**Preschool coding robot: product brief**

**Who and why**
- For children from four years, at home and in nursery classes. They learn to plan a route before they can read.
- A floor robot that looks like a small tracked robot with big eyes. The child keys in a route, and the robot drives it with sound and light.

**What it must do**
- Seven commands: forward, back, left, right, go, pause, clear. Each key clicks and needs less than 2 N.
- Moves of 150 or 300 mm and quarter turns on the spot, at 100 mm/s or more.
- Drives over our puzzle cards, 150 mm square and 2 mm thick. After ten 150 mm steps it still stands on the right card.
- Head and arms are posed by hand, and keep their pose while a child presses the keys with up to 10 N.

**Limits**
- At most 190 mm high, and 150 by 150 mm in plan with the arms folded and the head straight.
- At most 500 g with cells.
- 4.5 V from household cells; 30 minutes of driving on a set.

**Abuse and safety**
- EN 71-1 and EN IEC 62115. The cells are reached only with a tool.
- Anything a child can grip is pulled with 90 N.
- Children push it along and lean on it with 50 N, switched on or off. The drive must survive.
- Carpet fluff and hair must not jam the drive.

**Business**
- 60,000 a year.
- Works cost at most €11 without cells.
- We are a toy maker with our own toolroom, presses and assembly benches. Around us are the trade's usual suppliers: die casters, board houses, spring and wire shops, rubber pressers, turners, printers, headers, stampers, wood shops and dealers in motors and fasteners.

## Design

**Looking tracked, steering truly**

I size the loads at the brief's 500 g, so 4.9 N. Ten steps are 1,500 mm, and half a card is 75 mm. The heading may therefore be out by 75/1,500 rad, about 3 degrees.

Running tracks would suit the looks. Their torque is bearable, but a track scrubs sideways in every turn, so a count of its motion says little about the heading. It also draws in hair. I make the tracks rigid pods that clear the floor by 3.9 mm, and hide one driven wheel of 30 mm in each, 75 mm apart. A quarter turn is then 59 mm at each wheel in opposite directions.

A small geared stepper would need no sensor, but the cheap ones make about 15 rpm, 24 mm/s on this wheel. I take a brushed 130-size motor and four spur stages: 3.5 × 3.2 × 3 × 3 = 100.8 to 1. At about 8,500 rpm under load the wheel makes 84 rpm, or 132 mm/s. A disc of 14 slots on the third gear's spindle gives 14 × 2 × 3.5 = 98 edges a turn, one each 0.96 mm. One edge of difference between the wheels is 0.96/75 rad, or 0.7 degrees.

The hardest thing on the route is a card's edge. A wheel of 15 mm radius meets a 2 mm step with a lever of 7.5 mm, so the two wheels need 4.9 × 7.5 = 37 N mm, about 18 mN m each. The motor gives 0.5 mN m at its best efficiency. With six tenths passing the gears, that is 30 mN m at the wheel, and 120 when stalled.

The motors can't lie end to end: two of 25 mm and two gear cases of 13.5 make 77 mm, and the chassis is 52 mm wide inside. They lie side by side, their shafts 21 mm apart and facing opposite ways, each with its tail in the other's plate. Both drives are then the same unit turned half round. One set of moulds serves both, which the cost limit wants.

**Staying on its nose**

The nose rests on an acetal skid 54 mm ahead of the axle. Its ramp rises 2.6 mm, so it climbs a card, and it has no pivot to catch hair. Three AAA cells lie across the nose, low down. Three AA cells need 43.5 mm front to back, and the bay between gear cases and skid has 35. AAA costs running time.

I estimate the centre of mass 6.8 mm ahead of the axle and 63 mm high. The robot rocks back above 9.81 × 6.8/63 = 1.06 m/s². A 0.2 s ramp to 132 mm/s takes 0.66. On a card's edge the reaction of 37 N mm exceeds the nose's 4.9 × 6.8 = 33, so the tail has to be caught. A heel 2.8 mm off the floor would do it within 3 degrees. But across a gap between cards the skid can stand on one and the heel on the next, where it needs 2 + 2 × 54/54 = 4 mm; 1.2 mm too low, it would lift the wheels. So the chassis's own rear edge catches the tail. The floor slopes up there from 4 to 4.5 mm, against 2 + 2 × 58/54 = 4.15, and the body's rear hem is cut to 5.2, against 4.3. The robot rocks back about 4.5 degrees before it is caught. Its weight is then still 3 mm ahead of the axle and brings it down again. With the wheels up on a card and the tail still on the floor, it leans back 6.5/58 rad, or 6.4 degrees. The weight, 48 mm above the axle, is then only 6.8 - 48 × 6.5/58 = 1.4 mm ahead. Head and arms posed to the rear may use that up.

**A child who pushes**

At 0.5 m/s by hand, the motors would be spun at 32,000 rpm. A hand leaning with 50 N can put 0.7 × 25 × 0.015 = 0.26 N m into each wheel. That is 30 N on the last gear's teeth, and 30/(3.4 × 0.5 × 0.3) = 59 MPa, about what acetal bears. So each wheel slips on its axle. Two spring bars moulded across the acetal wheel press blunt noses on a nylon star, which lets go at an estimated 0.14 N m and holds the teeth to about 31 MPa. A separate spring clutch would add parts to every wheel.

The axle is headed steel with two steps and rolled knurls; turned from bar as thick as its head, three quarters of it would be chips. A pull on the wheel runs through the axle's head to the last gear's press fit, 90 N over 49 mm² or 1.9 MPa, then into the gear case and the chassis wall.

**A face that is also a keyboard**

Keys on the head are easy to reach from above, but each press tries to tip it. At a corner key's outer edge, 10 N × 47.5 mm is 0.48 N m. The neck ends in a hollow ball of 32 mm, seated in the head's floor. A clamp presses a 21 × 2.5 O-ring into it, squeezed by about a fifth, for an estimated 0.6 N m. Plain plastic friction would fade as the clamp creeps; the rubber follows. Two teeth stop the turn at 45 degrees each way, so the eight key leads inside can't be wound up.

Under the keys lies one silicone mat with seven snap domes. It replaces seven springs and seven switches, and its carbon pills close contacts on the board. I expect 1.4 N and a click, with contact after 1.6 of the 1.9 mm travel.

An arm weighs under 16 g, so it needs less than 0.016 × 9.81 × 30 = 5 mN m to stay up. O-rings in shoulder, swivel and elbow should give more than that. The link is acetal with a slender 6 mm rod.

**Making it**

At 60,000 a year the shells are moulded ABS, mostly 1.8 mm thick. It is tough and takes solvent cement. Bosses mostly get 0.6 degrees of draft. The egg-shaped body parts at its seam, where body and top screw together. A pod is one moulding with the track's links in relief; that costs four slides but saves assembling links. Gears, cases and plates are acetal, so their bores are the bearings. The chest window is blue polycarbonate, frosted inside, over a small light board. The battery contacts are stamped phosphor bronze, and the boards are FR4.

The slide switch cuts everything. Its lever is 3 mm long and ends 3.9 mm off the floor, in a dish for the fingertip; one of 4 mm would end at 2.9 and touch the second card, which takes 2 + 2 × 25.5/54 = 2.94. A resettable fuse of 0.75 A should carry an estimated 0.65 A with sound and light, but it holds less when warm, so its rating has to be worked out for the heat inside. A zener takes what the motors feed back. The boards are still drawn bare, without these parts. The speaker, 28 mm, lies over holes in the floor.

**Putting it together**

Each drive is built on its axle, which stands on its head while clutch and gear are pressed on. The two drives are screwed into a block that drops into the chassis after contacts, speaker and main board. The six sockets stand open behind it, and no plug fits another's socket. The keys' plug, 13.5 by 3.5 mm, drops through the neck before the head is closed. Slack leads let the upper body be held above the chassis while it is plugged in. Pods, panels and cells come last. For service the pods come off first, as they cover the body's screws; a worn drive is changed whole, since pressed parts shut its wheel in.

The battery door has two wide tabs and a captive M2.5 screw. Its brass insert is set from above onto a shoulder, so a pull draws it tighter.

**Check against the brief**

The model doesn't yet have the changes that are called for below before release: its arms, for one, still have the slender 6 mm rod.

- Volume: met by moulds, with headed and stamped metal parts.
- Size: met; about 170 mm high against 190, 133 wide with arms folded and 123 long against 150.
- Mass: met by estimate, 380 to 430 g against 500.
- Speed: met with fresh cells, 132 mm/s by calculation against 100; with tired ones, to be tested. Below 4.2 × 100/132 = 3.2 V at the motors it is too slow, and the gearing must then be made faster.
- Moves and turns: met in counts, 156 edges to 150 mm and 61 to a quarter turn. The right card after ten steps: to be tested.
- Cards: torque met by calculation, 18 mN m against 30; clearance only as drawn, edge to edge and across a gap. With the skid on one card, the chassis's floor clears the next by 4 - 3.67 = 0.33 mm where its slope begins and by 4.5 - 4.15 = 0.35 mm at its rear edge, and all else behind the wheels by more. A tyre squashed or worn by 0.33 × 54/99 = 0.18 mm uses that up, so tolerances and squash must be worked out, and the slope begun further forward if they take more. The tyre needs a grip of about 0.58 at the edge; to be tested. Whether the robot comes down from its tail there with head and arms posed to the rear: to be tested. Two arms of 16 g reaching 30 mm back can take 2 × 16 × 30/430 = 2.2 mm where 1.4 are left, so more weight must go into the nose.
- Keys: seven, met; force and click to be tested. Sound and light: speaker and lamp are in the model, their circuit isn't yet.
- Poses under a 10 N press: to be tested; for the head, 0.6 N m against 0.48 upright, but against 0.59 when it leans 15 degrees toward the pressed corner key, so the O-ring must grip harder. That press also tips the robot over the line from wheel to skid, 10 × 18.1 = 181 N mm against 3.7 × 28.6 = 106. At the back key's outer edge, more than about 1.6 N rocks a robot of 380 g 4.5 degrees back onto its tail. Both stay open: the keypad must be made smaller, with the back key further forward and the corner keys about 10 mm further in, or the buyer be asked whether it may rock.
- 4.5 V: met. Thirty minutes takes about 325 mAh; to be tested.
- Tool for the cells: met. The standards as a whole: to be tested.
- 90 N pulls: missed by a straight arm pulled sideways. There 30 N × 42 mm on a 20.9 mm³ section is 60 MPa, so it takes only 25 to 30 N at the hand. A snapped rod can leave a sharp stump and hurt a child. Before release, the rod and all that holds it, from shoulder to hand, must be made to bear the 90 N, though the arm loses its slender look. At 60 MPa the rod needs 90 × 42/60 = 63 mm³, so 8.7 mm of solid acetal, and the stub round it is only 8.9 mm thick. The shoulder hangs on one 2.3 mm screw, which would see about 90 × 66/10.8 = 550 N. A thicker stub and cup, a stronger hold in the body, and the elbow's pin and cheeks have to be worked out together. All other pulls: to be tested.
- Pushing and leaning: to be tested. The clutch's margin over the stalled motor, 0.14 against 0.12 N m, is thin, so the spring bars' thickness has to be settled on moulded wheels.
- Hair: the gears run in closed cases, but the bores have no seals; to be tested.
- Cost: not costed, so the €11 isn't shown; parts, moulding and assembly must be priced before release. The common drive unit, one eye moulding for both sides, the single key mat and the brushed motors serve it.

design.py (build123d, millimetres) builds the pieces and their assembly, and ends with product, the parts list, where each made piece names the folder of its shop programs. Its other words: bodies: what moves as one, the first standing still; joins: how the copies of a body hold; joints: a tree, each at 0 in the pose drawn; stops: copies that meet at the end of a range; couples: gears, screws, belts and cables; rolls: how it runs on the floor; cables: drawn only; order: each copy with the way it comes from, and how far; show: about six seconds of the product at work; along: threaded on before the wire is fixed; bends: pressed aside as the other moves; yearly: how many are made in a year; spec: the ratings, loads, sizes and flows of such a product; drives: what moves each axis. Part 1 of 3:

FILE: design.py
"""Andy, a preschool coding robot: two hidden wheels under fixed track pods, seven keys on the head, head and arms posed by hand."""
from functools import cache
from math import acos, asin, atan2, copysign, cos, degrees, pi, radians, sin, tan

from build123d import *


# ---------------------------------------------------------------- mouldings and screws
WALL = 1.8
DRAFT = 0.6  # degrees, on bosses, ribs and bores
SCREW_D, PILOT, CLEAR, BOSS = 2.3, 1.8, 2.6, 5  # thread-forming screws for plastics
WELL, WELL_OUT = 5.2, 8.2  # tubes that sink a screw's head
BOARD_T = 1.6
LEAD_IN = 0.3  # at the mouths of bores and the ends of shafts
POWER_WIRE, SIGNAL_WIRE = 1, 0.8  # over their insulation; moulded forks grip them at just this width

# ---------------------------------------------------------------- bought units
DC_MOTOR_D = 20.1  # can diameter
DC_MOTOR_FLATS = [15.1]  # thickness over the can's flats; none if it is round
DC_MOTOR_BODY = 25  # length of the can and its end cap, which is flush with it
DC_MOTOR_TABS = 3  # length of the terminals behind it
DC_MOTOR_SHAFT = 2  # shaft diameter, round
DC_MOTOR_SHAFT_L = 9  # shaft's end from the front
DC_MOTOR_BOSS = 6.1  # boss round the shaft, diameter
DC_MOTOR_BOSS_H = 1.6  # boss height
DC_MOTOR_SCREWS = []  # threads in the front from the middle, along x; none if it is clamped
DC_MOTOR_THREAD = 0  # their thread
DC_MOTOR_VENTS = []  # cooling windows in the can, height; none if closed
SPEAKER_D = 28  # outside diameter
SPEAKER_H = 5  # depth over all
SPEAKER_RIM = 2  # width of the gasket on the rim
SPEAKER_RIM_H = 0.6  # gasket thickness
SPEAKER_TRAY = 2.6  # basket depth, rim to floor
SPEAKER_FLOOR = 22  # diameter of the basket's floor
SPEAKER_CUP = 13.5  # magnet cup diameter
SPEAKER_VENT = 2.2  # vents in the floor
SLIDE_SWITCH_L = 12.7  # body length along the travel
SLIDE_SWITCH_W = 6.9  # body width
SLIDE_SWITCH_H = 8  # body height, along the lever
SLIDE_SWITCH_TURN = 0  # 0: lever up from the board, 90: lever level with the board
SLIDE_SWITCH_MID = 4.0  # height of the body's middle above the board
SLIDE_SWITCH_LEVER = 3  # how far the lever stands out
SLIDE_SWITCH_LEVER_X = 4  # lever size along the travel
SLIDE_SWITCH_LEVER_Y = 3  # lever size across
SLIDE_SWITCH_TRAVEL = 4  # travel from one position to the next
SLIDE_SWITCH_WAYS = 2  # positions
SLIDE_SWITCH_PINS = [[-4.7, 0], [0, 0], [4.7, 0]]  # pins' places on the board, x and y
SLIDE_SWITCH_PEGS = []  # x of the frame's solder legs, if it has them
SLIDE_SWITCH_PIN = 1.2  # pin width
SENSOR_SIZE, SENSOR_GAP, SENSOR_FLOOR, SENSOR_PINS = (6.4, 4.2, 5.4), 3, 1.9, (5, 2.5)  #; its beam lies 4.2 above the board
PH, ZH = (2, 1.95, 1.7, 2.8, 6, 8, 0.8), (1.5, 1.5, 1.3, 2.2, 4.5, 5.8, 0.7)  # JST: pitch, end, back, front, height, height with the plug, drill

# ---------------------------------------------------------------- head; heights from the seam at eye level
EYE_Z = 130.6
HEAD_Y, HEAD_HALF_W, HEAD_HALF_H, HEAD_FRONT, HEAD_REAR = -6, 58, 31, 37, 52
HEAD_BACK_Y = 24  # where the white back begins
EYE_X, EYE_FRONT, RIM_R, EYE_R = 31, -53, 26.5, 18.1
WHITE_Y, WHITE_R, WHITE_T = -49.3, 22.3, 1.5
WHITE_PAD_R, WHITE_PAD_T = 19.6, 1  # it is thicker inside its rim, against a pull on the pupil
PUPIL_R, PUPIL_T, PUPIL_OFF, SQUINT, PUPIL_LIFT, PUPIL_PEG_R, GLINT_D = 14.2, 3, 5.8, 37, 3.9, 4.8, 5.3
BROW_Y, BROW_Z, BROW_W, BROW_H, BROW_T, BROW_TILT = -36.5, 29.2, 25.5, 8.2, 3.2, 4.5
BROW_SEAT, BROW_CATCH, BROW_TANG, BROW_DEPTH, BROW_PRONG, BROW_BARB = 24.6, 15, 6.8, 4.4, 2, 0.45
BROW_SLOT_Y = BROW_Y - 0.1 - BROW_DEPTH / 2
EAR_X, EAR_Y, EAR_L, EAR_H = 61.6, -11, 17, 6.5
PAD_Y, PAD_R, PAD_TOP, PAD_UNDER = -7, 27.2, 31.1, 28.1
KEY_R0, KEY_R1, KEY_POST_R, KEY_TOP, KEY_GAP, KEY_LUG, KEY_TRAVEL = 13, 23.3, 18.2, 33.4, 0.25, 1.2, 1.9
GO_R, CORNER_X, CORNER_R, CORNER_FOOT, CORNER_TOP = 11, 38.5, 9, 18.5, 28.8
GO_LUGS, GO_LUG, GO_RIB, GO_RIB_OFF = (45, 135, 225, 315), 24, (1.2, 2.4), 20  # the go key's lugs, in degrees; a rib stands so far to each side of two of them
MAT_Z, MAT_T, MAT_H, PILL_GAP = 15.2, 1, 4.6, 1.6  # key mat and its board; a key makes contact 0.3 before the end of its travel
DOME_R, DOME_RISE, DOME_WEB, PILL_D, PILL_T, VENT_W, VENT_D = 5.15, 2.1, 0.5, 3, 0.5, 1, 0.4
KEY_FOOT = MAT_Z + MAT_H
KEY_SPOTS = [(0, -KEY_POST_R), (KEY_POST_R, 0), (0, KEY_POST_R), (-KEY_POST_R, 0), (0, 0), (-CORNER_X, 0), (CORNER_X, 0)]
KEYPAD_SCREWS = [(sx * 26.5, sy * 10.5) for sx in (-1, 1) for sy in (-1, 1)]
KEYPAD_SOCKET_Y = 9
HEAD_SCREWS, HEAD_JOINT = [(sx * 38, y) for sx in (-1, 1) for y in (-26, 12)], 13
BACK_SCREW_X, BACK_SCREW_Z = 16, 23.4

# ---------------------------------------------------------------- neck and body
NECK_Y, NECK_Z, NECK_R = -3, 85.1, 12
NECK_SCREW_X, NECK_FLOOR = 7.4, 3  # the floor under each end of the neck is thicker than the shells
BALL_Z, BALL_R, BOWL_R, NECK_TILT, NECK_TURN = 109.4, 16, 14, 15, 44.8  # the head is posed on a hollow ball
BALL_FOOT = (BALL_R ** 2 - (NECK_R + 0.5) ** 2) ** 0.5  # so far under its centre the ball meets the neck
NECK_RING, NECK_CORD, NECK_RING_Z = 21, 2.5, -6  # an O-ring, squeezed by a fifth, holds the head with about 0.6 N m
STOP_W, STOP_R, STOP_H, STOP_FOOT_R, STOP_FOOT = 6, 20, 3, 18.2, 60  # two teeth end the turn, each on a foot of so many degrees
CLAMP_X, CLAMP_Y, CLAMP_Z, CLAMP_T, CLAMP_SEAT, CLAMP_R, CLAMP_FOOT = 18.4, 10.6, 7.8, 4, 3, 12.5, -8.3
CLAMP_SCREWS = [(sx * CLAMP_X, sy * CLAMP_Y) for sx in (-1, 1) for sy in (-1, 1)]
NECK_WAY = (8, 16)  # the keypad's plug drops straight through
GRIP_Y, GRIP_Z, GRIP_XS, HEAD_GRIP = 9, 76, (0, -4.5), 3  # forks hold the keys' and the lamp's leads under the neck, and the keys' above the clamp
# the egg, row by row: height, half width, front, rear, fullness
EGG = [(0, 55, 61.6, 61.5, 2.5), (10, 54.3, 61, 61, 2.45), (20, 53.4, 60, 60, 2.35), (30, 52.2, 58.3, 58, 2.25),
       (40, 50.5, 55.7, 55, 2.15), (50, 48.2, 52, 51, 2.1), (58, 46, 48, 46.5, 2), (65.5, 42.8, 43.2, 41.5, 2),
       (71.5, 38.4, 38.8, 36, 2), (76.5, 33.8, 34.2, 30.3, 2), (80.5, 29, 29.3, 24.3, 2), (83.7, 22.5, 23.3, 17.5, 2), (85.7, 15, 17, 11, 2)]
SEAM_Z, HEM_Z = 65.5, 3.3
APRON = [(12, HEM_Z - 0.1), (23.8, 7.3), (28.6, 17), (33.4, 33), (39, 45)]  # its edge seen from the front: x, z
NOSE_RIBS, NOSE_RIB_PITCH, NOSE_RIB_Z, NOSE_RIB_W, NOSE_RIB_H = 5, 6.6, 10.3, 3.6, 10
SIDE_RIBS, SIDE_RIB_AT, SIDE_RIB_STEP = 4, (29.2, 57), (1.4, -2.4)
BACK_RIBS, BACK_RIB_PITCH = 5, 5.6
WING = [[(0, -28), (14, -27.8), (26.7, -28.2)], [(26.7, -28.2), (27.3, -29), (26.7, -29.7)],
        [(26.7, -29.7), (18, -32.9), (10.5, -34.4), (7, -36.4), (3.8, -39), (0, -39.7)]]  # half the window, seen from above
WINDOW_SINK, WINDOW_PROUD, WINDOW_POSTS, LAMP_Y = 0.6, 0.7, [(-9.5, -31.2), (9.5, -31.2)], -33
WINDOW_LEDGE, WINDOW_BAYS, SIDE_LAMP = 0.8, [(-24, -13.3), (-5.7, 5.7), (13.3, 24)], (15.4, -30.5)  # the chest is open behind the window, with a lamp in each bay
SHELF_X, SHELF_Y, SHELF_T = 18.5, 13, 2.8
TOP_SCREWS = [(sx * 22.5, sy * 19) for sx in (-1, 1) for sy in (-1, 1)]
BODY_SCREWS, LUG_T = [(sx * 32, sy * 20) for sx in (-1, 1) for sy in (-1, 1)], 3

# ---------------------------------------------------------------- arms; lengths along the shoulder's axis from the cup's rim
SHOULDER_AT, SHOULDER_TILT = (40.4, -6, 76.4), 32
CUP_R, CUP_H, PEG_D, PEG_END, PEG_FOOT, STEM_D = 10.8, 12.8, 9.4, 1.4, -6.5, 7
PEG_SEAT = PEG_FOOT - 2.4
RING_CORD, RING_ROOM, WASHER_D, WASHER_T = 1.5, 1.25, 10, 0.8  # an O-ring gives the shoulder its friction
SHOULDER_RANGE = (-119.5, 115.8)  # until the hand meets the head
ARM_Z, STUB_D, STUB_ROOT, STUB_END, UPPER_ARM, ROD_D = 6, 8.9, 6.2, 13.1, 22, 6
ROD_END, ROD_NECK_D, ROD_NECK, SWIVEL_RING = 2.8, 4.6, (4.5, 7.5), 4.5  # the cap's collar and an O-ring lie in the link's neck, where it swivels
KNUCKLE_R, KNUCKLE_HALF, CHEEK, ELBOW_PIN, ELBOW_LIMIT = 6.2, 6.4, 6.55, 3.6, 112
ELBOW_RING, ELBOW_CORD, ELBOW_ROOM = 4, 1, 0.85  # two O-rings give the elbow its friction
FORE_START, FORE_RAKE, FORE_END, FORE_HALF_W, FORE_HALF_T, CLAW_TIP, FORE_PEG = 6.6, 0.15, 24, 8.4, 6.8, 33, (15, 3.7)
FORE_PANEL, FORE_PAD = 0.35, (14, 6, 3.4)  # the outer panel stands so proud; the pad on each flank: place, length, half its width
SHOULDER_POSE, ELBOW_POSE = {-1: 15, 1: 30}, 105  # swung forward, by side; bent from straight

# ---------------------------------------------------------------- pods and chassis
POD_X, POD_W, POD_LEAN, POD_WALL = 28.2, 25.3, 9.6, 2.2
POD_BOTTOM, POD_TOP, POD_HUB_Y, POD_END_R = 4.5, 58.5, 33, 15.5
LINKS, TONGUE_L, TONGUES, GROOVE_W, GROOVE_D = 17, 2.6, [(5.8, 11.2), (17, 22.3)], 0.8, 0.6  # links in half the track
PANEL_SINK, PANEL_T, POD_SCREW_Z, POD_BOSS = 2, 1.5, 21.5, 8
BIG_WHEEL_Z, ROLLER_AT = 37, (13.5, 13.8)
FLOOR_Z, TUB_TOP, CHASSIS_WAIST, CHASSIS_TOP = 4, 18.6, 39, 60.3
CHASSIS_END, CHASSIS_R, SIDE_WALL = (51.4, 58), 4, (2.1, 1.5)  # corner and middle; the corners' radius; wall at foot and top
CELL_D, CELL_L, CELL_Z, CELL_YS = 10.3, 44.3, 11.6, (-19, -31.2, -43.4)  # AAA, IEC LR03; their weight keeps the nose on its skid
CELL_WAYS, PLUS_X, PLUS_GAP, MARK_X = (-1, 1, -1), 21, 4.2, 11.5  # the side of each plus; shoulders there pass only the nub of 3.8
BAY_X, BAY_FRONT, BAY_REAR, BAY_ROOF = 26.4, -48.8, -13.6, 17.2
RIBBON_W, RIBBON_T, RIBBON_LAP, RIBBON_TAIL = 8, 0.2, 12, 20
DOOR_T, DOOR_SCREW_Y, DOOR_SEAT, DOOR_BOSS, DOOR_BOSS_D = 2.2, -7.8, 6.2, 8, 7.9
DOOR_TAB_X, DOOR_TAB_W, DOOR_TAB_T = 12, 10, 1.6
KEEPER_T, INSERT_D, INSERT_L, INSERT_SEAT = 0.5, 3.5, 4, 1.2
INSERT_Z = DOOR_BOSS + KEEPER_T + INSERT_SEAT
CONTACT_X, CONTACT_Z, CONTACT_T, CONTACT_W, CONTACT_FOOT, CONTACT_R = 17.5, 23.9, 0.4, 3.6, 5, 1.2
CONTACT_RUN = [(5.35, -100), (10.8, 42), (4.7, 0)]  # straight length and the bend that follows it; the free tips stand 47 apart
CONTACT_HEEL, CONTACT_TAG, CONTACT_FREE = 3.5, 4, 4.5  # each leaf is bent so many degrees further than it sits
CONTACTS, BRIDGES = [(1, CELL_YS[0]), (-1, CELL_YS[2])], [(-1, sum(CELL_YS[:2]) / 2), (1, sum(CELL_YS[1:]) / 2)]
SUPPLY_Z = 20.1  # the cells' leads run at this height, through a fork and between the code discs
SKID_Y, SKID_R, SKID_RAMP, SKID_H, SKID_TOP = -53.7, 4.7, 2.6, 4, 8.5
TAIL_Y, TAIL_RISE, TAIL_HEM = 45, 2.3, 5.2  # behind this the floor rises by so many degrees, and the body's rear hem is cut so high: with the skid on one card, the tail clears the next
SPEAKER_AT, SPEAKER_Z, GRILLE_D, GRILLE_RINGS = (7, 29), 6.8, 3, [(5.6, 8), (10.2, 14)]
SWITCH_AT, SWITCH_SEAT = (-18, 21.5), 10
MAIN_X, MAIN_YS, MAIN_Z, MAIN_TONGUE = 24.5, (12.5, 49.5), 14.9, (11.3, -3.5)  # the tongue carries the wheel sensors between the gear cases
MAIN_SCREWS = [(0, 7.5), (-20.5, 45.5), (20.5, 45.5)]
# series, ways and place; all stand behind the drive block, open from above, and no plug fits another's socket
SOCKETS = {"battery": (PH, 2, (0, 35)), "left motor": (PH, 3, (16, 35)), "right motor": (PH, 4, (-16, 35)),
           "speaker": (ZH, 3, (13, 45.5)), "light": (ZH, 2, (-12, 45.5)), "keys": (ZH, 8, (0, 45.5))}
LIGHT_Z, LIGHT_SIZE, LIGHT_Y = SEAM_Z - BOARD_T, (35.6, 11.6), -30.7

# ---------------------------------------------------------------- wheel drive; places across from the axle, lengths outward from the motor's face
WHEEL_R, WHEEL_X, WHEEL_W, HUB_R, WHEEL_HUB = 15, 37.5, 7.6, 12, (0.6, 6)
TYRE_LUGS, TYRE_LUG_W = 12, 2  # lugs in the tyre's groove lie in notches of the wheel's ridge, and carry the drive
AXLE_TIP, AXLE_D, AXLE_NECK, AXLE_HEAD, BEARING_PLAY, KNURL_FIT = 2.4, 3, 4, (6.5, 1.1), 0.1, 0.08
CLUTCH_TEETH, CLUTCH_ROOT, CLUTCH_TIP, CLUTCH_L = 16, 3.9, 4.75, 5
SPRING_Y, SPRING_T, NOSE_Y, SPOKE_Z = 4.85, 0.94, 4.2, 1  # two bars across each wheel, as wide as its rim, press their blunt noses into the clutch
DRIVE_X, PLATE_T, CASE_FLOOR, CASE_END, CASE_BOSS, CASE_WALL = 12.5, 1.6, 12, 13.5, 15.7, 1.3
MODULE, PINION, SHIFT, BACKLASH = 0.5, 10, 0.3, 0.1
STAGES = [(35, 90), (32, 30), (30, 50), (30, 120)]  # from the axle to the motor: the wheel's teeth, the bearing of its pinion
GEAR_WS = (3.4, 2, 1.5, 1.5)  # face widths, from the axle to the motor
GEAR_Z, GEAR_GAP, GEAR_HUB, GEAR_PLAY, OUTPUT_HUB, PINION_L, PIN_D, PIN_L, PIN_Z = 2, 0.4, 0.25, 0.15, 4, 7.2, 2, 12, 0.4
SPINDLE_L, SPINDLE_Z, DISC_R, DISC_T, DISC_SLOTS, DISC_SLOT = 20, -6, 7, 1, 14, 1.25  # the slow gear's spindle turns a code disc: 98 edges a turn of the wheel, one each 0.96
DISC_HUB, DISC_FLOOR, SENSOR_X = 4, 1.2, DRIVE_X + SPINDLE_Z + DISC_T / 2
CASE_OUTLINE = [(10.8, 7.1), (24.6, 12), (26.4, 24), (26, 39), (3, 39), (1.6, 26), (0.2, 22.3), (-3, 21), (-13.5, 20.8), (-13.5, 13.5), (-10.8, 8)]
PLATE_OUTLINE = [*CASE_OUTLINE[:2], (27, 24), (27, 38), (22.5, 45), (-22.5, 45), (-27, 38), (-27, 25), (-13.5, 17), *CASE_OUTLINE[-2:]]
CASE_SCREWS, SPACER_AT = [(-10.3, 17.6), (22, 14.2), (23, 36)], (23.6, 28.5)
MOTOR_TAB, MOTOR_FORK, SPOT_FACE, CASE_LAND = 6.6, (19, 42.3), 0.5, 15

SHAFTS = [(0, 0)]
for teeth, bearing in STAGES:
    reach = MODULE * (teeth + PINION) / 2
    SHAFTS.append((SHAFTS[-1][0] + reach * cos(radians(bearing)), SHAFTS[-1][1] + reach * sin(radians(bearing))))
MOTOR_AT = SHAFTS[-1]
PHASES = [0]  # each pinion stands with a gap toward the tooth that it meets
for teeth, bearing in STAGES:
    PHASES.append((bearing + 180 + 180 / PINION + (bearing - PHASES[-1]) * teeth / PINION) % 360)

CUT, KEEP = Mode.SUBTRACT, Mode.INTERSECT
UP = (Align.CENTER, Align.CENTER, Align.MIN)
SIDES = (-1, 1)


# ================================================================ features that many pieces share
def block(x0, x1, y0, y1, z0, z1):
    return Solid.make_box(abs(x1 - x0), abs(y1 - y0), abs(z1 - z0), Plane((min(x0, x1), min(y0, y1), min(z0, z1))))


def rod(start, way, length, d, d_end=None):
    place = Plane(start, z_dir=way)
    return Solid.make_cone(d / 2, d_end / 2, length, place) if d_end else Solid.make_cylinder(d / 2, length, place)


def post(x, y, root, tip, d, draft=DRAFT):
    """A boss or core pin along z, d across at its tip and wider toward its root."""
    length = abs(tip - root)
    return rod((x, y, tip), (0, 0, root - tip), length, d, d + 2 * length * tan(radians(draft)) if draft else None)


def pin(x, y, z0, z1, d):
    return post(x, y, z0, z1, d, 0)


def pad(x, y, root, tip, w, l, r=0.0, draft=1.0):
    """A rib or pocket along z, w by l at its tip and wider toward its root."""
    grow = abs(tip - root) * tan(radians(draft))
    ends = []
    for z, more in ((tip, 0), (root, grow)):
        face = Face.make_rect(w + 2 * more, l + 2 * more, Plane((x, y, z)))
        ends.append((face.fillet_2d(r + more, face.vertices()) if r else face).outer_wire())
    return Solid.make_loft(ends, ruled=True)


def bore(x, y, mouth, end, d):
    """A round hole along z, with a lead-in at its mouth."""
    return turned([(0, 0), (d / 2 + LEAD_IN, 0), (d / 2, LEAD_IN), (d / 2, abs(end - mouth)), (0, abs(end - mouth))], Plane((x, y, mouth), z_dir=(0, 0, end - mouth)))


def turned(points, at=Plane.XY):
    """Radius, height and, if given, an edge radius at each corner, revolved about the plane's z."""
    face = Face(Wire.make_polygon([(p[0], 0, p[1]) for p in points]))
    for p in points:
        if len(p) > 2:
            face = face.fillet_2d(p[2], [face.vertices().sort_by_distance((p[0], 0, p[1]))[0]])
    return at.location * Solid.revolve(face, 360, Axis.Z)


def oval(z, half_w, front, rear, fullness, y=0):
    """A closed curve between an ellipse (fullness 2) and a rectangle."""
    points = []
    for k in range(32):
        c, s = sin(k * pi / 16), cos(k * pi / 16)
        r = (abs(c) ** fullness + abs(s) ** fullness) ** (-1 / fullness)
        points.append((-half_w * r * c, y + (rear if s > 0 else front) * r * s, z))
    return Wire([Edge.make_spline(points, periodic=True, parameters=list(range(33)))])


def sector(r0, r1, start, angle, z0, z1):
    return Solid.revolve(Face(Wire.make_polygon([(r0, 0, z0), (r1, 0, z0), (r1, 0, z1), (r0, 0, z1)])), angle, Axis.Z).rotate(Axis.Z, start)


# ================================================================ head
@cache
def head_skin(inset=0.0):
    """Half the head, from a little beyond its seam to its crown."""
    rows = []
    for k in range(-1, 12):
        c, s = cos(radians(6.6 * k)), sin(radians(6.6 * k))
        r = (c ** 2.5 + abs(s) ** 2.5) ** -0.4
        z, deep = (HEAD_HALF_H - inset) * r * s / 0.98, (1 - abs(r * s) ** 3.5) ** (1 / 3.5)
        lean = z * tan(radians(1.2))
        rows.append(oval(z, (HEAD_HALF_W - inset) * r * c - lean, (HEAD_FRONT - inset) * deep - lean, (HEAD_REAR - inset) * deep - lean, 4.5 - k / 8, HEAD_Y))
    return Solid.make_loft(rows)


def eye_plane(side, y=0):
    return Plane((side * EYE_X, y, 0), x_dir=(0, 0, -1), z_dir=(0, -1, 0))


def barrel(side):
    f = -EYE_FRONT
    return turned([(0, 23), (25.4, 23), (25.1, 35.4), (24.2, 36.4), (24, f - 7.5), (RIM_R - 0.1, f - 5, 1), (RIM_R, f, 1.4),
                   (24, f, 0.5), (23.5, f - 0.8), (23, f, 0.5), (0, f)], eye_plane(side))


def barrel_room(side):
    """The barrel's bore, with the groove that traps the eye white."""
    back, front, f = -WHITE_Y - 0.1, -WHITE_Y + WHITE_T + 0.1, -EYE_FRONT
    return turned([(0, 22), (22.3, 22), (22.2, back - 2.6), (20.2, back - 1.6), (20.2, back - 0.3), (WHITE_R + 0.25, back), (WHITE_R + 0.25, front),
                   (EYE_R, front + 0.4), (EYE_R, f - 1.2), (EYE_R + 1.2, f), (EYE_R + 1.2, f + 1), (0, f + 1)], eye_plane(side))


def ear(side, inset=0.0):
    with BuildPart() as tab:
        add(pad(side * (EAR_X - 5.9), EAR_Y, -2, EAR_H - inset, 11.8 - 2 * inset, EAR_L - 2 * inset, 0 if inset else 1.5))
        if not inset:
            fillet(tab.edges().group_by(Axis.Z)[-1], 1)
    return tab.part


@cache
def head_outside():
    with BuildPart() as outside:
        add(head_skin())
        line = [block(side * 26, side * 70, PAD_Y - 0.4, PAD_Y + 0.4, 3, 40) - head_skin(0.35) for side in SIDES]
        add(line, mode=CUT)  # panel line round the head
        add([barrel(side) for side in SIDES] + [ear(side) for side in SIDES])
        add(block(-80, 80, -70, HEAD_BACK_Y, 0, 50), mode=KEEP)
    return outside.part


@cache
def head_room():
    with BuildPart() as room:
        add(head_skin(WALL))
        add([barrel_room(side) for side in SIDES] + [ear(side, WALL) for side in SIDES])
        add([pad(side * BACK_SCREW_X, HEAD_BACK_Y, 34, BACK_SCREW_Z - 3, 5.8, 17) for side in SIDES], mode=CUT)  # bosses for the back
    return room.part


def back_pilots():
    return [rod((side * BACK_SCREW_X, HEAD_BACK_Y, BACK_SCREW_Z), (0, -1, 0), length, d) for side in SIDES for length, d in ((7.2, PILOT), (0.9, 4.2))]


def ear_dimples():
    return [rod((side * (EAR_X - 0.8), PAD_Y, 0), (side, 0, 0), 2, 2.4, 4.4) for side in SIDES]


@cache
def arrow_outline(grow=0.0):
    """A quarter of the keypad's ring, toward +x."""
    with BuildSketch() as quarter:
        Circle(KEY_R1 + grow)
        Circle(KEY_R0 - grow, mode=CUT)
        apex = (0.85 - grow) * 2 ** 0.5
        Polygon((apex, 0), (apex + 30, -30), (apex + 30, 30), align=None, mode=KEEP)
        fillet(quarter.vertices(), 1.6 + grow / 2)
    return quarter.face()


def make_head_top():
    with BuildPart() as room:
        add(head_room())
        add(post(0, PAD_Y, 18, PAD_UNDER, 2 * PAD_R - 4))
        add(pin(0, PAD_Y, PAD_UNDER, 40, 2 * PAD_R - 3), mode=CUT)
        add([post(x, y, 35, HEAD_JOINT, BOSS) for x, y in HEAD_SCREWS], mode=CUT)
        add([post(x, PAD_Y + y, 35, MAT_Z + MAT_T - 0.15, 6) for x, y in KEYPAD_SCREWS], mode=CUT)  # their shoulders clamp the mat
        add([post(x, PAD_Y + y, MAT_Z + MAT_T, MAT_Z, 4.2) for x, y in KEYPAD_SCREWS], mode=CUT)
        for side in SIDES:
            sleeve = post(side * CORNER_X, PAD_Y, 35, CORNER_FOOT - 1.5, 2 * CORNER_R + 3.6) & pad(side * (CORNER_X - 6), PAD_Y, 36, 10, 20.6, 30)
            add(sleeve - pad(side * CORNER_X, PAD_Y, 14, CORNER_FOOT + KEY_LUG, 5.6, 30), mode=CUT)  # its notches keep the key from turning
            add(pad(side * EYE_X, BROW_SLOT_Y, 26, BROW_CATCH, BROW_TANG + 3.2, BROW_DEPTH + 3.2), mode=CUT)
            add(pad(side * EYE_X, WHITE_Y - WHITE_T / 2, 24, WHITE_R - 1.4, 2.6, 4), mode=CUT)  # key that clocks the eye white
    with BuildPart() as shell:
        add(head_outside())
        add(post(0, PAD_Y, 20, PAD_TOP, 2 * PAD_R, 2))  # the keypad's platform
        add([pad((k - 1.5) * 3.9, PAD_Y - PAD_R + 0.3, 22, PAD_TOP - 0.2, 3.6, 3.6, 1, 2) for k in range(4)])  # ribbed patch
        add([pad(side * 27, 12, 27.4, PAD_TOP + 1.4, 7, 3.6, 0.8, 2) for side in SIDES])  # blocks behind the corner keys
        add([pad(side * EYE_X, BROW_SLOT_Y, 22.8, BROW_SEAT, BROW_TANG + 3, BROW_DEPTH + 3, 0.8, 3) for side in SIDES])
        add(room.part, mode=CUT)
        with BuildSketch(Plane((0, PAD_Y, PAD_UNDER - 0.5))):
            Circle(GO_R + KEY_GAP)
            with PolarLocations(0, 4):
                add(arrow_outline(KEY_GAP))
        extrude(amount=5, mode=CUT)
        rib = pad((GO_R + KEY_R0) / 2, 0, PAD_UNDER + 0.5, PAD_UNDER - KEY_LUG - KEY_TRAVEL, *GO_RIB)
        add([Pos(0, PAD_Y) * Rot(0, 0, lug + side * GO_RIB_OFF) * rib for lug in GO_LUGS[::2] for side in SIDES])  # they keep the go key from turning, over its whole travel
        add([post(side * CORNER_X, PAD_Y, 14, 32, 2 * (CORNER_R + KEY_GAP) - 0.2) for side in SIDES], mode=CUT)
        add([pad(side * EYE_X, BROW_SLOT_Y, BROW_CATCH - 1, BROW_SEAT + 1, BROW_TANG + 0.05, BROW_DEPTH + 0.1, 0, DRAFT) for side in SIDES], mode=CUT)
        add([post(x, y, HEAD_JOINT, HEAD_JOINT + 7.5, PILOT - 0.1) for x, y in HEAD_SCREWS], mode=CUT)
        add([post(x, PAD_Y + y, MAT_Z, MAT_Z + 9, PILOT - 0.15) for x, y in KEYPAD_SCREWS], mode=CUT)
        add(back_pilots() + ear_dimples(), mode=CUT)
    return shell.part


def head_wells():
    return [post(x, y, 35, WALL - HEAD_JOINT, WELL) for x, y in HEAD_SCREWS]


def socket_mouth():
    """Radius and depth under the ball's centre of the cone that meets the neck at full tilt."""
    r, c, s = NECK_R + 0.54, cos(radians(NECK_TILT)), sin(radians(NECK_TILT))
    return [(r * c + down * s, down * c - r * s) for down in (BALL_FOOT, BALL_FOOT + 6)]


def make_head_bottom():
    """Drawn crown up, as it is moulded."""
    centre, (lip, edge) = EYE_Z - BALL_Z, socket_mouth()
    tubes = [post(x, y, 35, -HEAD_JOINT - 1, WELL_OUT) for x, y in HEAD_SCREWS]
    with BuildPart() as room:
        add(head_room())
        add(tubes + [post(0, NECK_Y, 35, centre + 5, 2 * BALL_R + 2.4, 3), post(0, NECK_Y, 35, HEAD_HALF_H - NECK_FLOOR, 2 * BALL_R + 8, 45)], mode=CUT)
        add([pad(side * (CLAMP_X + 1.5), NECK_Y, 35, centre - CLAMP_Z + 0.5, 1.5, 2 * CLAMP_Y, 0, DRAFT) for side in SIDES], mode=CUT)  # a web between each pair of posts
        for x, y in CLAMP_SCREWS:  # posts, each tied to the ball's seat and gusseted outward
            gusset = pad(x + copysign(4.5, x), NECK_Y + y, 35, centre - CLAMP_Z + 0.5, 7, 1.5, 0, DRAFT) - Pos(x, 0, centre - CLAMP_Z) * Rot(0, -copysign(55, x), 0) * block(-30, 30, -30, 30, -1.5, -20)
            rib = Pos(0, NECK_Y) * Rot(0, 0, degrees(atan2(y, x))) * pad(BALL_R + 2.5, 0, 35, centre + 5, 5, 3)
            add([post(x, NECK_Y + y, 35, centre - CLAMP_Z, BOSS), rib, gusset], mode=CUT)
    with BuildPart() as shell:
        add(head_outside())
        add([tube & block(-60, 60, -60, 60, -20, 5) for tube in tubes])
        add(room.part, mode=CUT)
        add(head_wells(), mode=CUT)
        add([post(x, y, -HEAD_JOINT - 1, -HEAD_JOINT, BOSS + 0.15, 15) for x, y in HEAD_SCREWS], mode=CUT)  # sockets that locate the top
        add([pin(x, y, -20, 0, CLEAR) for x, y in HEAD_SCREWS], mode=CUT)
        add(Pos(0, NECK_Y, centre) * (Solid.make_sphere(BALL_R + 0.03, angle1=0) + turned([(0, lip[1]), lip, edge, (0, edge[1])])), mode=CUT)  # the ball's seat
        add([post(x, NECK_Y + y, centre - CLAMP_Z, centre + 5, PILOT - 0.15) for x, y in CLAMP_SCREWS], mode=CUT)
        add(back_pilots() + ear_dimples(), mode=CUT)
    return shell.part


@cache
def back_skin(inset=0.0):
    rows = [(-2.5, -0.1, 0), (0, 0, 0), (2.6, 0.25, 0.2), (5, 1.2, 0.55), (7, 3.2, 0.8), (8.3, 6.3, 0.95), (9, 10, 1)]  # height, set back, how flat
    return Solid.make_loft([oval(z - inset * flat, 56.4 - (step := back + inset * (1 - flat * flat) ** 0.5), 30 - step, 30 - step, 2.55) for z, back, flat in rows])


BACK_SCREWS = [(sx * BACK_SCREW_X, sy * BACK_SCREW_Z) for sx in SIDES for sy in SIDES]


def make_head_back():
    with BuildPart() as room:
        add(back_skin(WALL) + pad(0, 0, -5, -1, 60, 30))
        add([post(x, y, 12, 0, WELL_OUT) for x, y in BACK_SCREWS], mode=CUT)
    with BuildPart() as back:
        add(back_skin())
        split(bisect_by=Plane.XY)
        add(room.part, mode=CUT)
        add([post(x, y, 0.5, -0.8, 4, 3) for x, y in BACK_SCREWS])  # pilots
        add([post(x, y, 12, WALL, WELL) for x, y in BACK_SCREWS] + [pin(x, y, -2, 3, 2.4) for x, y in BACK_SCREWS], mode=CUT)
    return back.part


def make_eye_white():
    """One piece for both eyes: it is turned either way, so that the pupils squint."""
    with BuildPart() as white:
        Cylinder(WHITE_R, WHITE_T, align=UP)
        add(post(0, 0, 0, -WHITE_PAD_T, 2 * (WHITE_PAD_R - WHITE_PAD_T), 45))
        add(post(0, -PUPIL_OFF, WHITE_T, PUPIL_LIFT, 17, 2))
        add(turned([(0, 0), (GLINT_D / 2, 0), (GLINT_D / 2, PUPIL_LIFT + PUPIL_T - 0.5, 0.8), (0, PUPIL_LIFT + PUPIL_T - 0.5)], Plane((0, -PUPIL_OFF, 0))))
        add([post(0, -PUPIL_OFF, -WHITE_PAD_T, PUPIL_LIFT - WHITE_T, 13, 5), post(0, -PUPIL_OFF, 0, PUPIL_LIFT + 1.1, 2.6)], mode=CUT)
        for side in SIDES:
            a = radians(90 + side * SQUINT)
            add(pin(PUPIL_PEG_R * cos(a), PUPIL_PEG_R * sin(a) - PUPIL_OFF, 0, 5, 2.1), mode=CUT)
            add(block(WHITE_R - 1.6, WHITE_R + 1, -1.45, 1.45, -1, 3).rotate(Axis.Z, degrees(a)), mode=CUT)
    return white.part


def make_pupil():
    t = PUPIL_T
    with BuildPart() as pupil:
        add(turned([(GLINT_D / 2 + 0.04, 0), (PUPIL_R, 0), (PUPIL_R - 0.1, t, 0.9), (7.7, t), (7.3, t - 0.5), (6.9, t - 0.5), (6.5, t), (3.4, t), (GLINT_D / 2 + 0.04, t - 0.7)]))
        with BuildSketch(Plane.XY.offset(t - 0.4)):
            with PolarLocations(12.2, 4, 45):
                SlotOverall(7, 1)
        extrude(amount=1, mode=CUT)
        add(post(0, PUPIL_PEG_R, 0.5, -2, 1.95))
    return pupil.part


def brow(side):
    """Seen from the front, about its round boss; the inner end stands higher."""
    seat, catch, half = BROW_SEAT - BROW_Z, BROW_CATCH - BROW_Z - 0.05, BROW_TANG / 2
    with BuildPart() as part:
        with BuildSketch():
            with Locations((0, 4.4)):
                RectangleRounded(BROW_W, BROW_H, 1.2, rotation=-side * BROW_TILT)
        extrude(amount=BROW_T + 0.4, taper=1)
        fillet(part.edges().group_by(Axis.Z)[-1], 0.7)
        with BuildSketch():  # stem and two barbed prongs
            Polygon((0, 0), (0, seat - 2.5), (half - BROW_PRONG, seat - 2.5), (half - BROW_PRONG, catch - 2.4), (half - 0.4, catch - 2.4), (half + BROW_BARB, catch - 0.3),
                    (half + BROW_BARB, catch), (half, catch), (half, seat), (half + 0.5, seat), (half + 0.5, 0), align=None)
            mirror(about=Plane.YZ)
        extrude(amount=BROW_DEPTH, taper=DRAFT)
        add(turned([(0, 0), (4.2, 0), (4.1, 5.4, 0.8), (2.7, 5.4), (2.4, 6.1, 0.3), (0, 6.1)]))
        add(post(0, 0, 0, 3.9, 4.4, 2), mode=CUT)
    return part.part


def make_left_brow():
    return brow(-1)


def make_right_brow():
    return brow(1)


def arrow_key(fins):
    foot = PAD_UNDER - KEY_LUG
    with BuildPart() as key:
        extrude(Pos(0, 0, foot) * arrow_outline(), KEY_TOP - foot, taper=0.7)
        fillet(key.edges().group_by(Axis.Z)[-1], 0.5)
        add([sector(KEY_R1 - 1, KEY_R1 + 1.4, -30, 60, foot, PAD_UNDER), sector(KEY_R0 - 1.3, KEY_R0 + 1, -12, 24, foot, PAD_UNDER)])  # lugs
        extrude(Pos(0, 0, foot) * arrow_outline(-1.3), KEY_TOP - foot - 1.4, taper=1, mode=CUT)
        add(post(KEY_POST_R, 0, KEY_TOP - 1, KEY_FOOT, 2.8))
        with BuildSketch(Plane((KEY_POST_R, 0, KEY_TOP))):
            Polygon((3.7, 0), (-0.3, 3.7), (-0.3, 1.8), (-3.4, 1.8), (-3.4, -1.8), (-0.3, -1.8), (-0.3, -3.7), align=None)
        extrude(amount=1.1)
        for side in SIDES if fins else ():
            add(pad(19, -side * 2.2, KEY_TOP - 0.5, KEY_TOP + 2.2, 3, 1.1, 0.4).rotate(Axis.Z, side * 45))
    return key.part


def make_arrow_key():
    return arrow_key(False)


def make_back_key():
    return arrow_key(True)


def make_go_key():
    foot, top = PAD_UNDER - KEY_LUG, KEY_TOP + 0.4
    with BuildPart() as key:
        add(turned([(0, top), (GO_R - 0.1, top, 0.8), (GO_R, foot), (GO_R - 1.3, foot), (GO_R - 1.4, top - 1.4), (1.6, top - 1.4), (1.4, KEY_FOOT), (0, KEY_FOOT)]))
        add([sector(GO_R - 1, GO_R + 1.4, lug - GO_LUG / 2, GO_LUG, foot, PAD_UNDER) for lug in GO_LUGS])  # lugs
    return key.part


def corner_key(turns, spots):
    top = CORNER_TOP + 1.3
    with BuildPart() as key:
        add(turned([(0, top), (7.2, top, 0.6), (7.3, CORNER_TOP), (CORNER_R - 0.12, CORNER_TOP, 0.6), (CORNER_R, CORNER_FOOT), (CORNER_R - 1.3, CORNER_FOOT),
                    (CORNER_R - 1.45, CORNER_TOP - 1.4), (5.5, top - 1.5), (1.55, top - 1.5), (1.4, KEY_FOOT), (0, KEY_FOOT)]))
        add([sector(CORNER_R - 1, CORNER_R + 1.6, a - 14, 28, CORNER_FOOT, CORNER_FOOT + KEY_LUG) for a in (90, 270)])  # lugs
        with BuildSketch(Plane.XY.offset(top)):  # bars that a finger can tell apart
            for turn, x in zip(turns, spots):
                with Locations((x, 0)):
                    RectangleRounded(2, 8.5, 0.6, rotation=turn)
        extrude(amount=0.7)
    return key.part


def make_pause_key():
    return corner_key((0, 0), (-2.2, 2.2))


def make_clear_key():
    return corner_key((45, -45), (0, 0))


def keypad_outline(inset=0.0):
    with BuildSketch() as outline:
        RectangleRounded(91 - 2 * inset, 16 - 2 * inset, 3)
        RectangleRounded(64 - 2 * inset, 28.4 - 2 * inset, 3)
        RectangleRounded(24 - 2 * inset, 49 - 2 * inset, 3)
        fillet([v for v in outline.vertices() if (round(abs(v.X) + inset), round(abs(v.Y) + inset)) in ((32, 8), (12, 14))], 1.5)
    return outline.face()


def make_key_mat():
    """Seven snap domes. Each web buckles at 1.4 N and carries half of that when its pill lands; grooves underneath let the air out and in."""
    crown, inside, knee, tip = DOME_R - DOME_RISE, DOME_R - DOME_WEB * 2 ** 0.5, MAT_T + DOME_RISE, PILL_GAP + PILL_T
    with BuildPart() as mat:
        extrude(keypad_outline(0.5), MAT_T)
        add([turned([(0, 0), (DOME_R, 0), (DOME_R, MAT_T), (crown, knee), (crown - 0.1, MAT_H, 0.5), (0, MAT_H)], Plane((x, y, 0))) for x, y in KEY_SPOTS])
        add([turned([(0, 0), (inside, 0), (inside, MAT_T), (inside - DOME_RISE, knee), (PILL_D / 2 + 0.2, knee), (PILL_D / 2 + 0.1, tip), (0, tip)], Plane((x, y, 0))) for x, y in KEY_SPOTS], mode=CUT)
        with BuildSketch():
            with Locations(*KEYPAD_SCREWS):
                Circle(2.2)
            with Locations((0, KEYPAD_SOCKET_Y)):
                SlotOverall(14, 3.2)
        extrude(amount=MAT_T, mode=CUT)
        with BuildSketch():
            for turn in (0, 90):
                Rectangle(100, VENT_W, rotation=turn)
        extrude(amount=VENT_D, mode=CUT)
    return mat.part


# ================================================================ neck and body
def make_neck():
    r, centre = NECK_R, BALL_Z - NECK_Z
    top = centre - BALL_FOOT
    with BuildPart() as neck:
        add(turned([(0, 0), (r, 0), (r, 3.8, 1), (r - 0.6, 5), (r + 0.05, 6.1, 1), (r + 0.05, 8.6, 1), (r - 0.5, 9.6), (r + 0.45, 10.8, 1), (r + 0.5, top + 1), (0, top + 1)]))
        add(Pos(0, 0, centre) * Solid.make_sphere(BALL_R, angle2=0))
        with BuildSketch(Plane.XY.offset(centre)):  # two teeth meet the clamp's posts, so that the wires can't be wound up
            Circle(STOP_FOOT_R)
            flank = STOP_R * tan(radians(STOP_FOOT / 2))
            Polygon((-flank, -STOP_R), (flank, -STOP_R), (STOP_W / 2, 0), (flank, STOP_R), (-flank, STOP_R), (-STOP_W / 2, 0), align=None, mode=KEEP)
            Rectangle(STOP_W, 2 * STOP_R)
            Circle(BOWL_R + 0.1, mode=CUT)
        extrude(amount=STOP_H)
        add([Pos(0, 0, centre) * Solid.make_sphere(BOWL_R, angle2=0), post(0, 0, centre, 0, 2 * r - 5.4, 1)], mode=CUT)
        add([pad(side * (NECK_SCREW_X + 0.9), 0, 0, 8.5, BOSS + 1.2, BOSS - 0.2, 2.2, DRAFT) for side in SIDES])
        add([post(side * NECK_SCREW_X, 0, 0, 7.3, PILOT - 0.1) for side in SIDES], mode=CUT)
    return neck.part


def make_neck_clamp():
    """About the ball's centre. It presses the O-ring into the ball, and the ball onto its seat."""
    spigot, ledge, foot, top = NECK_RING / 2 + 0.05, NECK_RING_Z + NECK_CORD / 2 - 0.05, CLAMP_FOOT, CLAMP_Z + CLAMP_T
    with BuildPart() as clamp:
        with BuildSketch(Plane.XY.offset(CLAMP_Z)) as flange:
            x, y = CLAMP_X + 3.4, CLAMP_Y + 4
            Polygon((0, -CLAMP_Y), (x, -y), (x, y), (0, CLAMP_Y), (-x, y), (-x, -y), align=None)
            fillet([v for v in flange.vertices() if abs(v.X) > 1], 3)
        extrude(amount=CLAMP_T, taper=DRAFT)
        add(turned([(0, foot), (spigot - 0.4, foot), (spigot - 0.02, foot + 0.6), (spigot, ledge), (CLAMP_R, ledge), (CLAMP_R + 0.2, top), (0, top)]))
        add(turned([(0, foot), (spigot - 1.8, foot), (spigot - 1.6, ledge + 1.5), (CLAMP_R - 2, ledge + 2.5), (CLAMP_R - 1.8, top), (0, top)]), mode=CUT)
        add([pad(side * (SIGNAL_WIRE + 1.05), 0.85 - CLAMP_R, top, top + HEAD_GRIP + 2.5, 2, 1.4, 0, DRAFT) for side in SIDES])  # fork for the keys' leads
        add([pin(x, y, CLAMP_Z, top, CLEAR) + post(x, y, top, CLAMP_Z + CLAMP_SEAT, 4.8) for x, y in CLAMP_SCREWS], mode=CUT)
    return clamp.part


@cache
def egg(inset=0.0):
    rows = []
    for k, (z, half_w, front, rear, fullness) in enumerate(EGG):
        below, above = EGG[max(k - 1, 0)], EGG[min(k + 1, len(EGG) - 1)]
        slope = atan2((below[1] + below[2] - above[1] - above[2]) / 2, above[0] - below[0])
        side = inset * cos(slope)
        rows.append(oval(z - inset * sin(slope), half_w - side, front - side, rear - side, fullness))
    return Solid.make_loft(rows)


def on_chest(x, z):
    """The plane that touches the egg's front at x and z, its y upward."""
    point, normal = min(egg().find_intersection_points(Axis((x, -80, z), (0, 1, 0))), key=lambda hit: hit[0].Y)
    return Plane(point, x_dir=Vector(0, 0, 1).cross(normal), z_dir=normal)


def pod_outline(inset=0.0, z=0.0):
    """A pod seen from the side: x along the robot, y up."""
    r, hub = POD_END_R - inset, POD_BOTTOM + POD_END_R
    turn = POD_CROWN_ANGLE
    x, y = POD_HUB_Y + r * sin(turn), hub + r * cos(turn)
    ends = [Edge.make_three_point_arc((s * x, y, z), (s * (POD_HUB_Y + r), hub, z), (s * POD_HUB_Y, hub - r, z)) for s in SIDES]
    return Wire([Edge.make_three_point_arc((-x, y, z), (0, POD_TOP - inset, z), (x, y, z)), *ends, Edge.make_line((-POD_HUB_Y, hub - r, z), (POD_HUB_Y, hub - r, z))])


rise = POD_TOP - POD_BOTTOM - POD_END_R

POD_CROWN_R = (POD_HUB_Y ** 2 + rise ** 2 - POD_END_R ** 2) / (2 * (rise - POD_END_R))
POD_CROWN_ANGLE = asin(POD_HUB_Y / (POD_CROWN_R - POD_END_R))


def side_frame(side, x, z=0):
    """z points out of that side, y up."""
    return Plane((side * x, 0, z), x_dir=(0, side, 0), z_dir=(side, 0, 0)).location


def make_body():
    shelf = SEAM_Z - SHELF_T
    with BuildPart() as room:
        add(egg(WALL))
        add([block(sx * SHELF_X, sx * 60, sy * SHELF_Y, sy * 60, shelf, 90) for sx in SIDES for sy in SIDES], mode=CUT)
        add([post(x, y, SEAM_Z, CHASSIS_TOP, BOSS) for x, y in BODY_SCREWS], mode=CUT)
    with BuildPart() as arch:
        with BuildSketch(Plane.XZ):
            with BuildLine():
                Spline(*APRON[:3], tangents=[(1, 0.14), (0.26, 1)])
                ThreePointArc(*APRON[2:])
                Polyline(APRON[-1], (70, APRON[-1][1]), (70, -5), (APRON[0][0], -5), APRON[0])
            make_face()
        extrude(amount=80, both=True)
        add(side_frame(1, POD_X) * Solid.extrude(Face(pod_outline(-0.6)), (0, 0, 40)))
        mirror(about=Plane.YZ)
    with BuildPart() as nose_rib:
        add(pad(0, 0, -0.6, 0.9, NOSE_RIB_W - 0.7, NOSE_RIB_H - 0.7, 1, 20))
        fillet(nose_rib.edges().group_by(Axis.Z)[-1], 0.7)
    side_rib = turned([(0, -2.7), (1.2, -2.7, 1.15), (1.2, 2.7, 1.15), (0, 2.7)], Plane((0, 0, -0.6), x_dir=(0, 0, -1), z_dir=(1, 0, 0)))
    with BuildPart() as body:
        add(egg())
        add(block(-70, 70, -70, 70, HEM_Z, SEAM_Z), mode=KEEP)
        add([on_chest((k - (NOSE_RIBS - 1) / 2) * NOSE_RIB_PITCH, NOSE_RIB_Z).location * nose_rib.part for k in range(NOSE_RIBS)])
        add([on_chest(side * (SIDE_RIB_AT[0] + k * SIDE_RIB_STEP[0]), SIDE_RIB_AT[1] + k * SIDE_RIB_STEP[1]).location * Rot(0, 0, side * 25) * side_rib
             for side in SIDES for k in range(SIDE_RIBS)])
        add(room.part, mode=CUT)
        add(arch.part, mode=CUT)
        add(block(-70, 70, 0, 70, 0, TAIL_HEM), mode=CUT)  # the rear hem clears a card
        add([post(x, y, SEAM_Z, SEAM_Z + 1.2, BOSS + 2.3, 3) - post(x, y, SEAM_Z + 1.2, SEAM_Z, BOSS + 0.15, 8) for x, y in TOP_SCREWS])  # collars that locate the top
        add([pin(x, y, shelf, SEAM_Z, CLEAR) for x, y in TOP_SCREWS] + [post(x, y, CHASSIS_TOP, SEAM_Z, PILOT - 0.1) for x, y in BODY_SCREWS], mode=CUT)
    return body.part


def shoulder_plane(side):
    """z is the shoulder's axis, x the way the arm hangs at rest."""
    c, s = cos(radians(SHOULDER_TILT)), sin(radians(SHOULDER_TILT))
    return Plane((side * SHOULDER_AT[0], *SHOULDER_AT[1:]), x_dir=(side * s, 0, -c), z_dir=(side * c, 0, s))


@cache
def wing(grow=0.0):
    with BuildSketch() as outline:
        with BuildLine():
            back, tip, front = WING
            Spline(*[(-x, y) for x, y in back[:0:-1]], *back)
            Spline(*front, *[(-x, y) for x, y in front[-2::-1]])
            for side in SIDES:
                ThreePointArc(*[(side * x, y) for x, y in tip])
        make_face()
        if grow:
            offset(amount=grow)
    rim = [e if e.geom_type != GeomType.OFFSET else Edge.make_spline([e @ (k / 40) for k in range(41)]) for e in outline.edges()]
    return Solid.extrude(Pos(0, 0, SEAM_Z + 1) * Face(Wire(rim)), (0, 0, 25))


def peg_recess():
    """A flat for the shoulder's peg, open upward."""
    r = PEG_D / 2 + 0.15
    return pin(0, 0, PEG_FOOT, 0, 2 * r) + block(-2 * r, 0, -r, r, PEG_FOOT, 0)


def light_ways():
    """The chest's openings behind the window: a ledge is left for it, and a bridge at each of its posts."""
    return (Pos(0, WINDOW_LEDGE) * wing()) & (Pos(0, -WINDOW_LEDGE) * wing()) & Compound([block(x0, x1, -50, 0, SEAM_Z, 100) for x0, x1 in WINDOW_BAYS])


def make_body_top():
    with BuildPart() as room:
        add(egg(WALL))
        add([post(x, y, 90, SEAM_Z, BOSS) for x, y in TOP_SCREWS] + [post(x, y, 90, SEAM_Z, BOSS + 2.2) for x, y in WINDOW_POSTS], mode=CUT)
        add(post(0, NECK_Y, 90, NECK_Z - NECK_FLOOR, 2 * NECK_R + 2, 45), mode=CUT)
        add(pad(sum(GRIP_XS) / 2, GRIP_Y, 90, GRIP_Z - 3, 10.5, 1.4, 0, DRAFT) - [pad(x, GRIP_Y, GRIP_Z - 4, GRIP_Z + 2, 2 * SIGNAL_WIRE, 4, 0, DRAFT) for x in GRIP_XS], mode=CUT)  # fork for the leads
        add([turned([(0, PEG_SEAT), (5.3, PEG_SEAT), (14, PEG_SEAT + 5.2), (0, PEG_SEAT + 5.2)], shoulder_plane(side)) for side in SIDES], mode=CUT)  # seats for the O-rings
    with BuildPart() as top:
        add(egg())
        split(bisect_by=Plane.XY.offset(SEAM_Z))
        add([pad((k - (BACK_RIBS - 1) / 2) * BACK_RIB_PITCH, 23, 72, 81.4, 2.6, 8, 1, 2) for k in range(BACK_RIBS)])
        add(wing(0.15) - egg(WINDOW_SINK), mode=CUT)
        add(room.part, mode=CUT)
        eye = pin(0, 0, PEG_SEAT - 1, 0, STEM_D) + block(-2.1, 2.1, -STEM_D / 2 - 0.05, STEM_D / 2 + 0.05, PEG_SEAT - 1, 0)  # its flats let the mould draw
        add([shoulder_plane(side).location * cutter for side in SIDES for cutter in (peg_recess(), eye)], mode=CUT)
        add(post(0, NECK_Y, 90, NECK_Z, 2 * NECK_R + 0.3, 3), mode=CUT)
        add([pad(0, NECK_Y, 80, 90, *NECK_WAY, 3, 0)] + [pin(side * NECK_SCREW_X, NECK_Y, 80, 90, CLEAR) for side in SIDES], mode=CUT)
        add([post(x, y, SEAM_Z, SEAM_Z + 11, PILOT - 0.2) for x, y in TOP_SCREWS], mode=CUT)
        add([post(x, y, 90, SEAM_Z, BOSS - 0.3) for x, y in WINDOW_POSTS] + light_ways().solids(), mode=CUT)
    return top.part


def make_window():
    with BuildPart() as room:
        add(egg(WINDOW_SINK - 0.04))
        add([post(x, y, 90, SEAM_Z + 0.1, BOSS - 0.6) for x, y in WINDOW_POSTS], mode=CUT)  # screw posts, which show through as two dark spots
    with BuildPart() as window:
        add(wing())
        add([post(x, y, SEAM_Z + 2, SEAM_Z + 0.1, BOSS - 0.6) for x, y in WINDOW_POSTS])
        add(egg(-WINDOW_PROUD), mode=KEEP)
        add(room.part, mode=CUT)
        add([post(x, y, SEAM_Z, SEAM_Z + 9.5, PILOT - 0.05) for x, y in WINDOW_POSTS], mode=CUT)
    return window.part


# ================================================================ arms
def cup_form(inset, step=False):
    r, top = CUP_R - inset, CUP_H - 1.4 - inset
    waist, crown = (r - 1.15, ARM_Z - inset / 3), (5.2 - inset / 3, top)
    with BuildPart() as cup:
        with BuildSketch(Plane.XZ):
            with BuildLine():
                ThreePointArc((r, 0), (r - 0.35, 3.3), waist)
                if step:  # the seam round the cup
                    Polyline(waist, (waist[0] - 0.65, waist[1]), waist := (waist[0] - 0.8, waist[1] + 1.5))
                ThreePointArc(waist, (r - 3.4 + inset / 4, 9.6 - inset * 0.7), crown)
                Polyline(crown, (0, top), (0, 0), (r, 0))
            make_face()
        revolve(axis=Axis.Z)
    return cup.part.rotate(Axis.Z, 180)


SWIVEL = Plane((0, 0, ARM_Z), x_dir=(0, 0, -1), z_dir=(1, 0, 0))


def stub_root(grow=0.0):
    """The part of the dome that belongs to the shoulder's stub, and that the cap is notched round."""
    return pad(STUB_ROOT + 5, 0, ARM_Z, CUP_H, 10 + 2 * grow, STUB_D + 0.2 + 2 * grow, 0, DRAFT)


def rod_room():
    """The link's bearing: a closed bore in the stub, and a trough behind it."""
    r = ROD_D / 2 + 0.13
    return turned([(0, ROD_END - 0.2), (r - 0.1, ROD_END - 0.2), (r, STUB_END - LEAD_IN), (r + 0.2, STUB_END), (0, STUB_END)], SWIVEL)


def make_shoulder():
    end = PEG_SEAT - RING_ROOM
    with BuildPart() as cup:
        add(cup_form(0))
        add(cup_form(1.7) & block(-15, 15, -15, 15, 0, ARM_Z - 1.5), mode=CUT)
        add(turned([(0, 2), (STUB_D / 2, 2), (STUB_D / 2 - 0.1, STUB_END, 0.6), (0, STUB_END)], SWIVEL))
        add([post(0, 0, ARM_Z, PEG_END, PEG_D - 1), post(0, 0, PEG_END, end, STEM_D - 0.3)])
        add(block(-15, 15, -15, 15, ARM_Z, CUP_H) - stub_root(), mode=CUT)
        add(cup_form(0, step=True) & stub_root())
        add([rod_room(), post(0, 0, ARM_Z, PEG_END + 0.9, 2.9), post(0, 0, ARM_Z, -0.6, 2.4), post(0, 0, end, end + 8.2, PILOT - 0.1)], mode=CUT)
    return cup.part


def make_shoulder_cap():
    """Its collar drops into the link's neck and bears on the stub's root; the stub alone takes what bends the arm."""
    collar = ROD_NECK[0] + 0.1
    with BuildPart() as room:
        add(cup_form(1.7))
        add([post(0, 0, CUP_H, ARM_Z - 1, 4.8), pad(collar + 5, 0, CUP_H, ARM_Z - 1, 9.8, 20, 0, DRAFT)], mode=CUT)
    with BuildPart() as cap:
        add(cup_form(0, step=True))
        add(turned([(0, CUP_H - 2), (4.7, CUP_H - 2), (4.6, CUP_H - 0.6, 0.4), (2.9, CUP_H - 0.6), (2.8, CUP_H, 0.3), (0, CUP_H)]))
        add(block(-15, 15, -15, 15, ARM_Z, CUP_H), mode=KEEP)
        add([room.part, stub_root(0.03), rod((collar - 0.5, 0, ARM_Z), (1, 0, 0), 3, ROD_NECK_D + 0.2), post(0, 0, CUP_H, ARM_Z + 1.2, 2.2)], mode=CUT)
        add(post(0, 0, ARM_Z, ARM_Z - 3, 2.85))  # spigot
    return cap.part


def make_peg():
    """A sleeve on the stem, between the body and the cup."""
    with BuildPart() as peg:
        add(post(0, 0, PEG_FOOT, PEG_END, PEG_D - 0.2))
        add(post(0, 0, PEG_END, PEG_FOOT, STEM_D - 0.1), mode=CUT)
        chamfer(peg.edges().group_by(Axis.Z)[-1], 0.3)
    return peg.part


def make_link():
    """About the elbow's axis; the rod points to -x."""
    h, r, neck = KNUCKLE_HALF, ROD_D / 2, ROD_NECK_D / 2
    with BuildPart() as link:
        add(turned([(0, -h), (KNUCKLE_R, -h, 0.5), (KNUCKLE_R, 2 - h), (4.6, 2.2 - h), (4.6, h - 2.2), (KNUCKLE_R, h - 2), (KNUCKLE_R, h, 0.5), (0, h)]))
        add(turned([(0, ROD_END), (r - 0.4, ROD_END), (r, ROD_END + 0.4), (r, ROD_NECK[0]), (neck, ROD_NECK[0], 0.15), (neck, ROD_NECK[1], 0.15), (r, ROD_NECK[1]), (r, UPPER_ARM), (0, UPPER_ARM)],
                   Plane((-UPPER_ARM, 0, 0), x_dir=(0, 1, 0), z_dir=(1, 0, 0))))
        add([pin(0, 0, -h, h, ELBOW_PIN + 0.2)] + [pin(0, 0, side * (CHEEK - ELBOW_ROOM), side * h, ELBOW_RING + 2.6 * ELBOW_CORD) for side in SIDES], mode=CUT)
        add(rod((ROD_END - UPPER_ARM, 0, 0), (1, 0, 0), 14.5, 2.3, 2), mode=CUT)
    return link.part
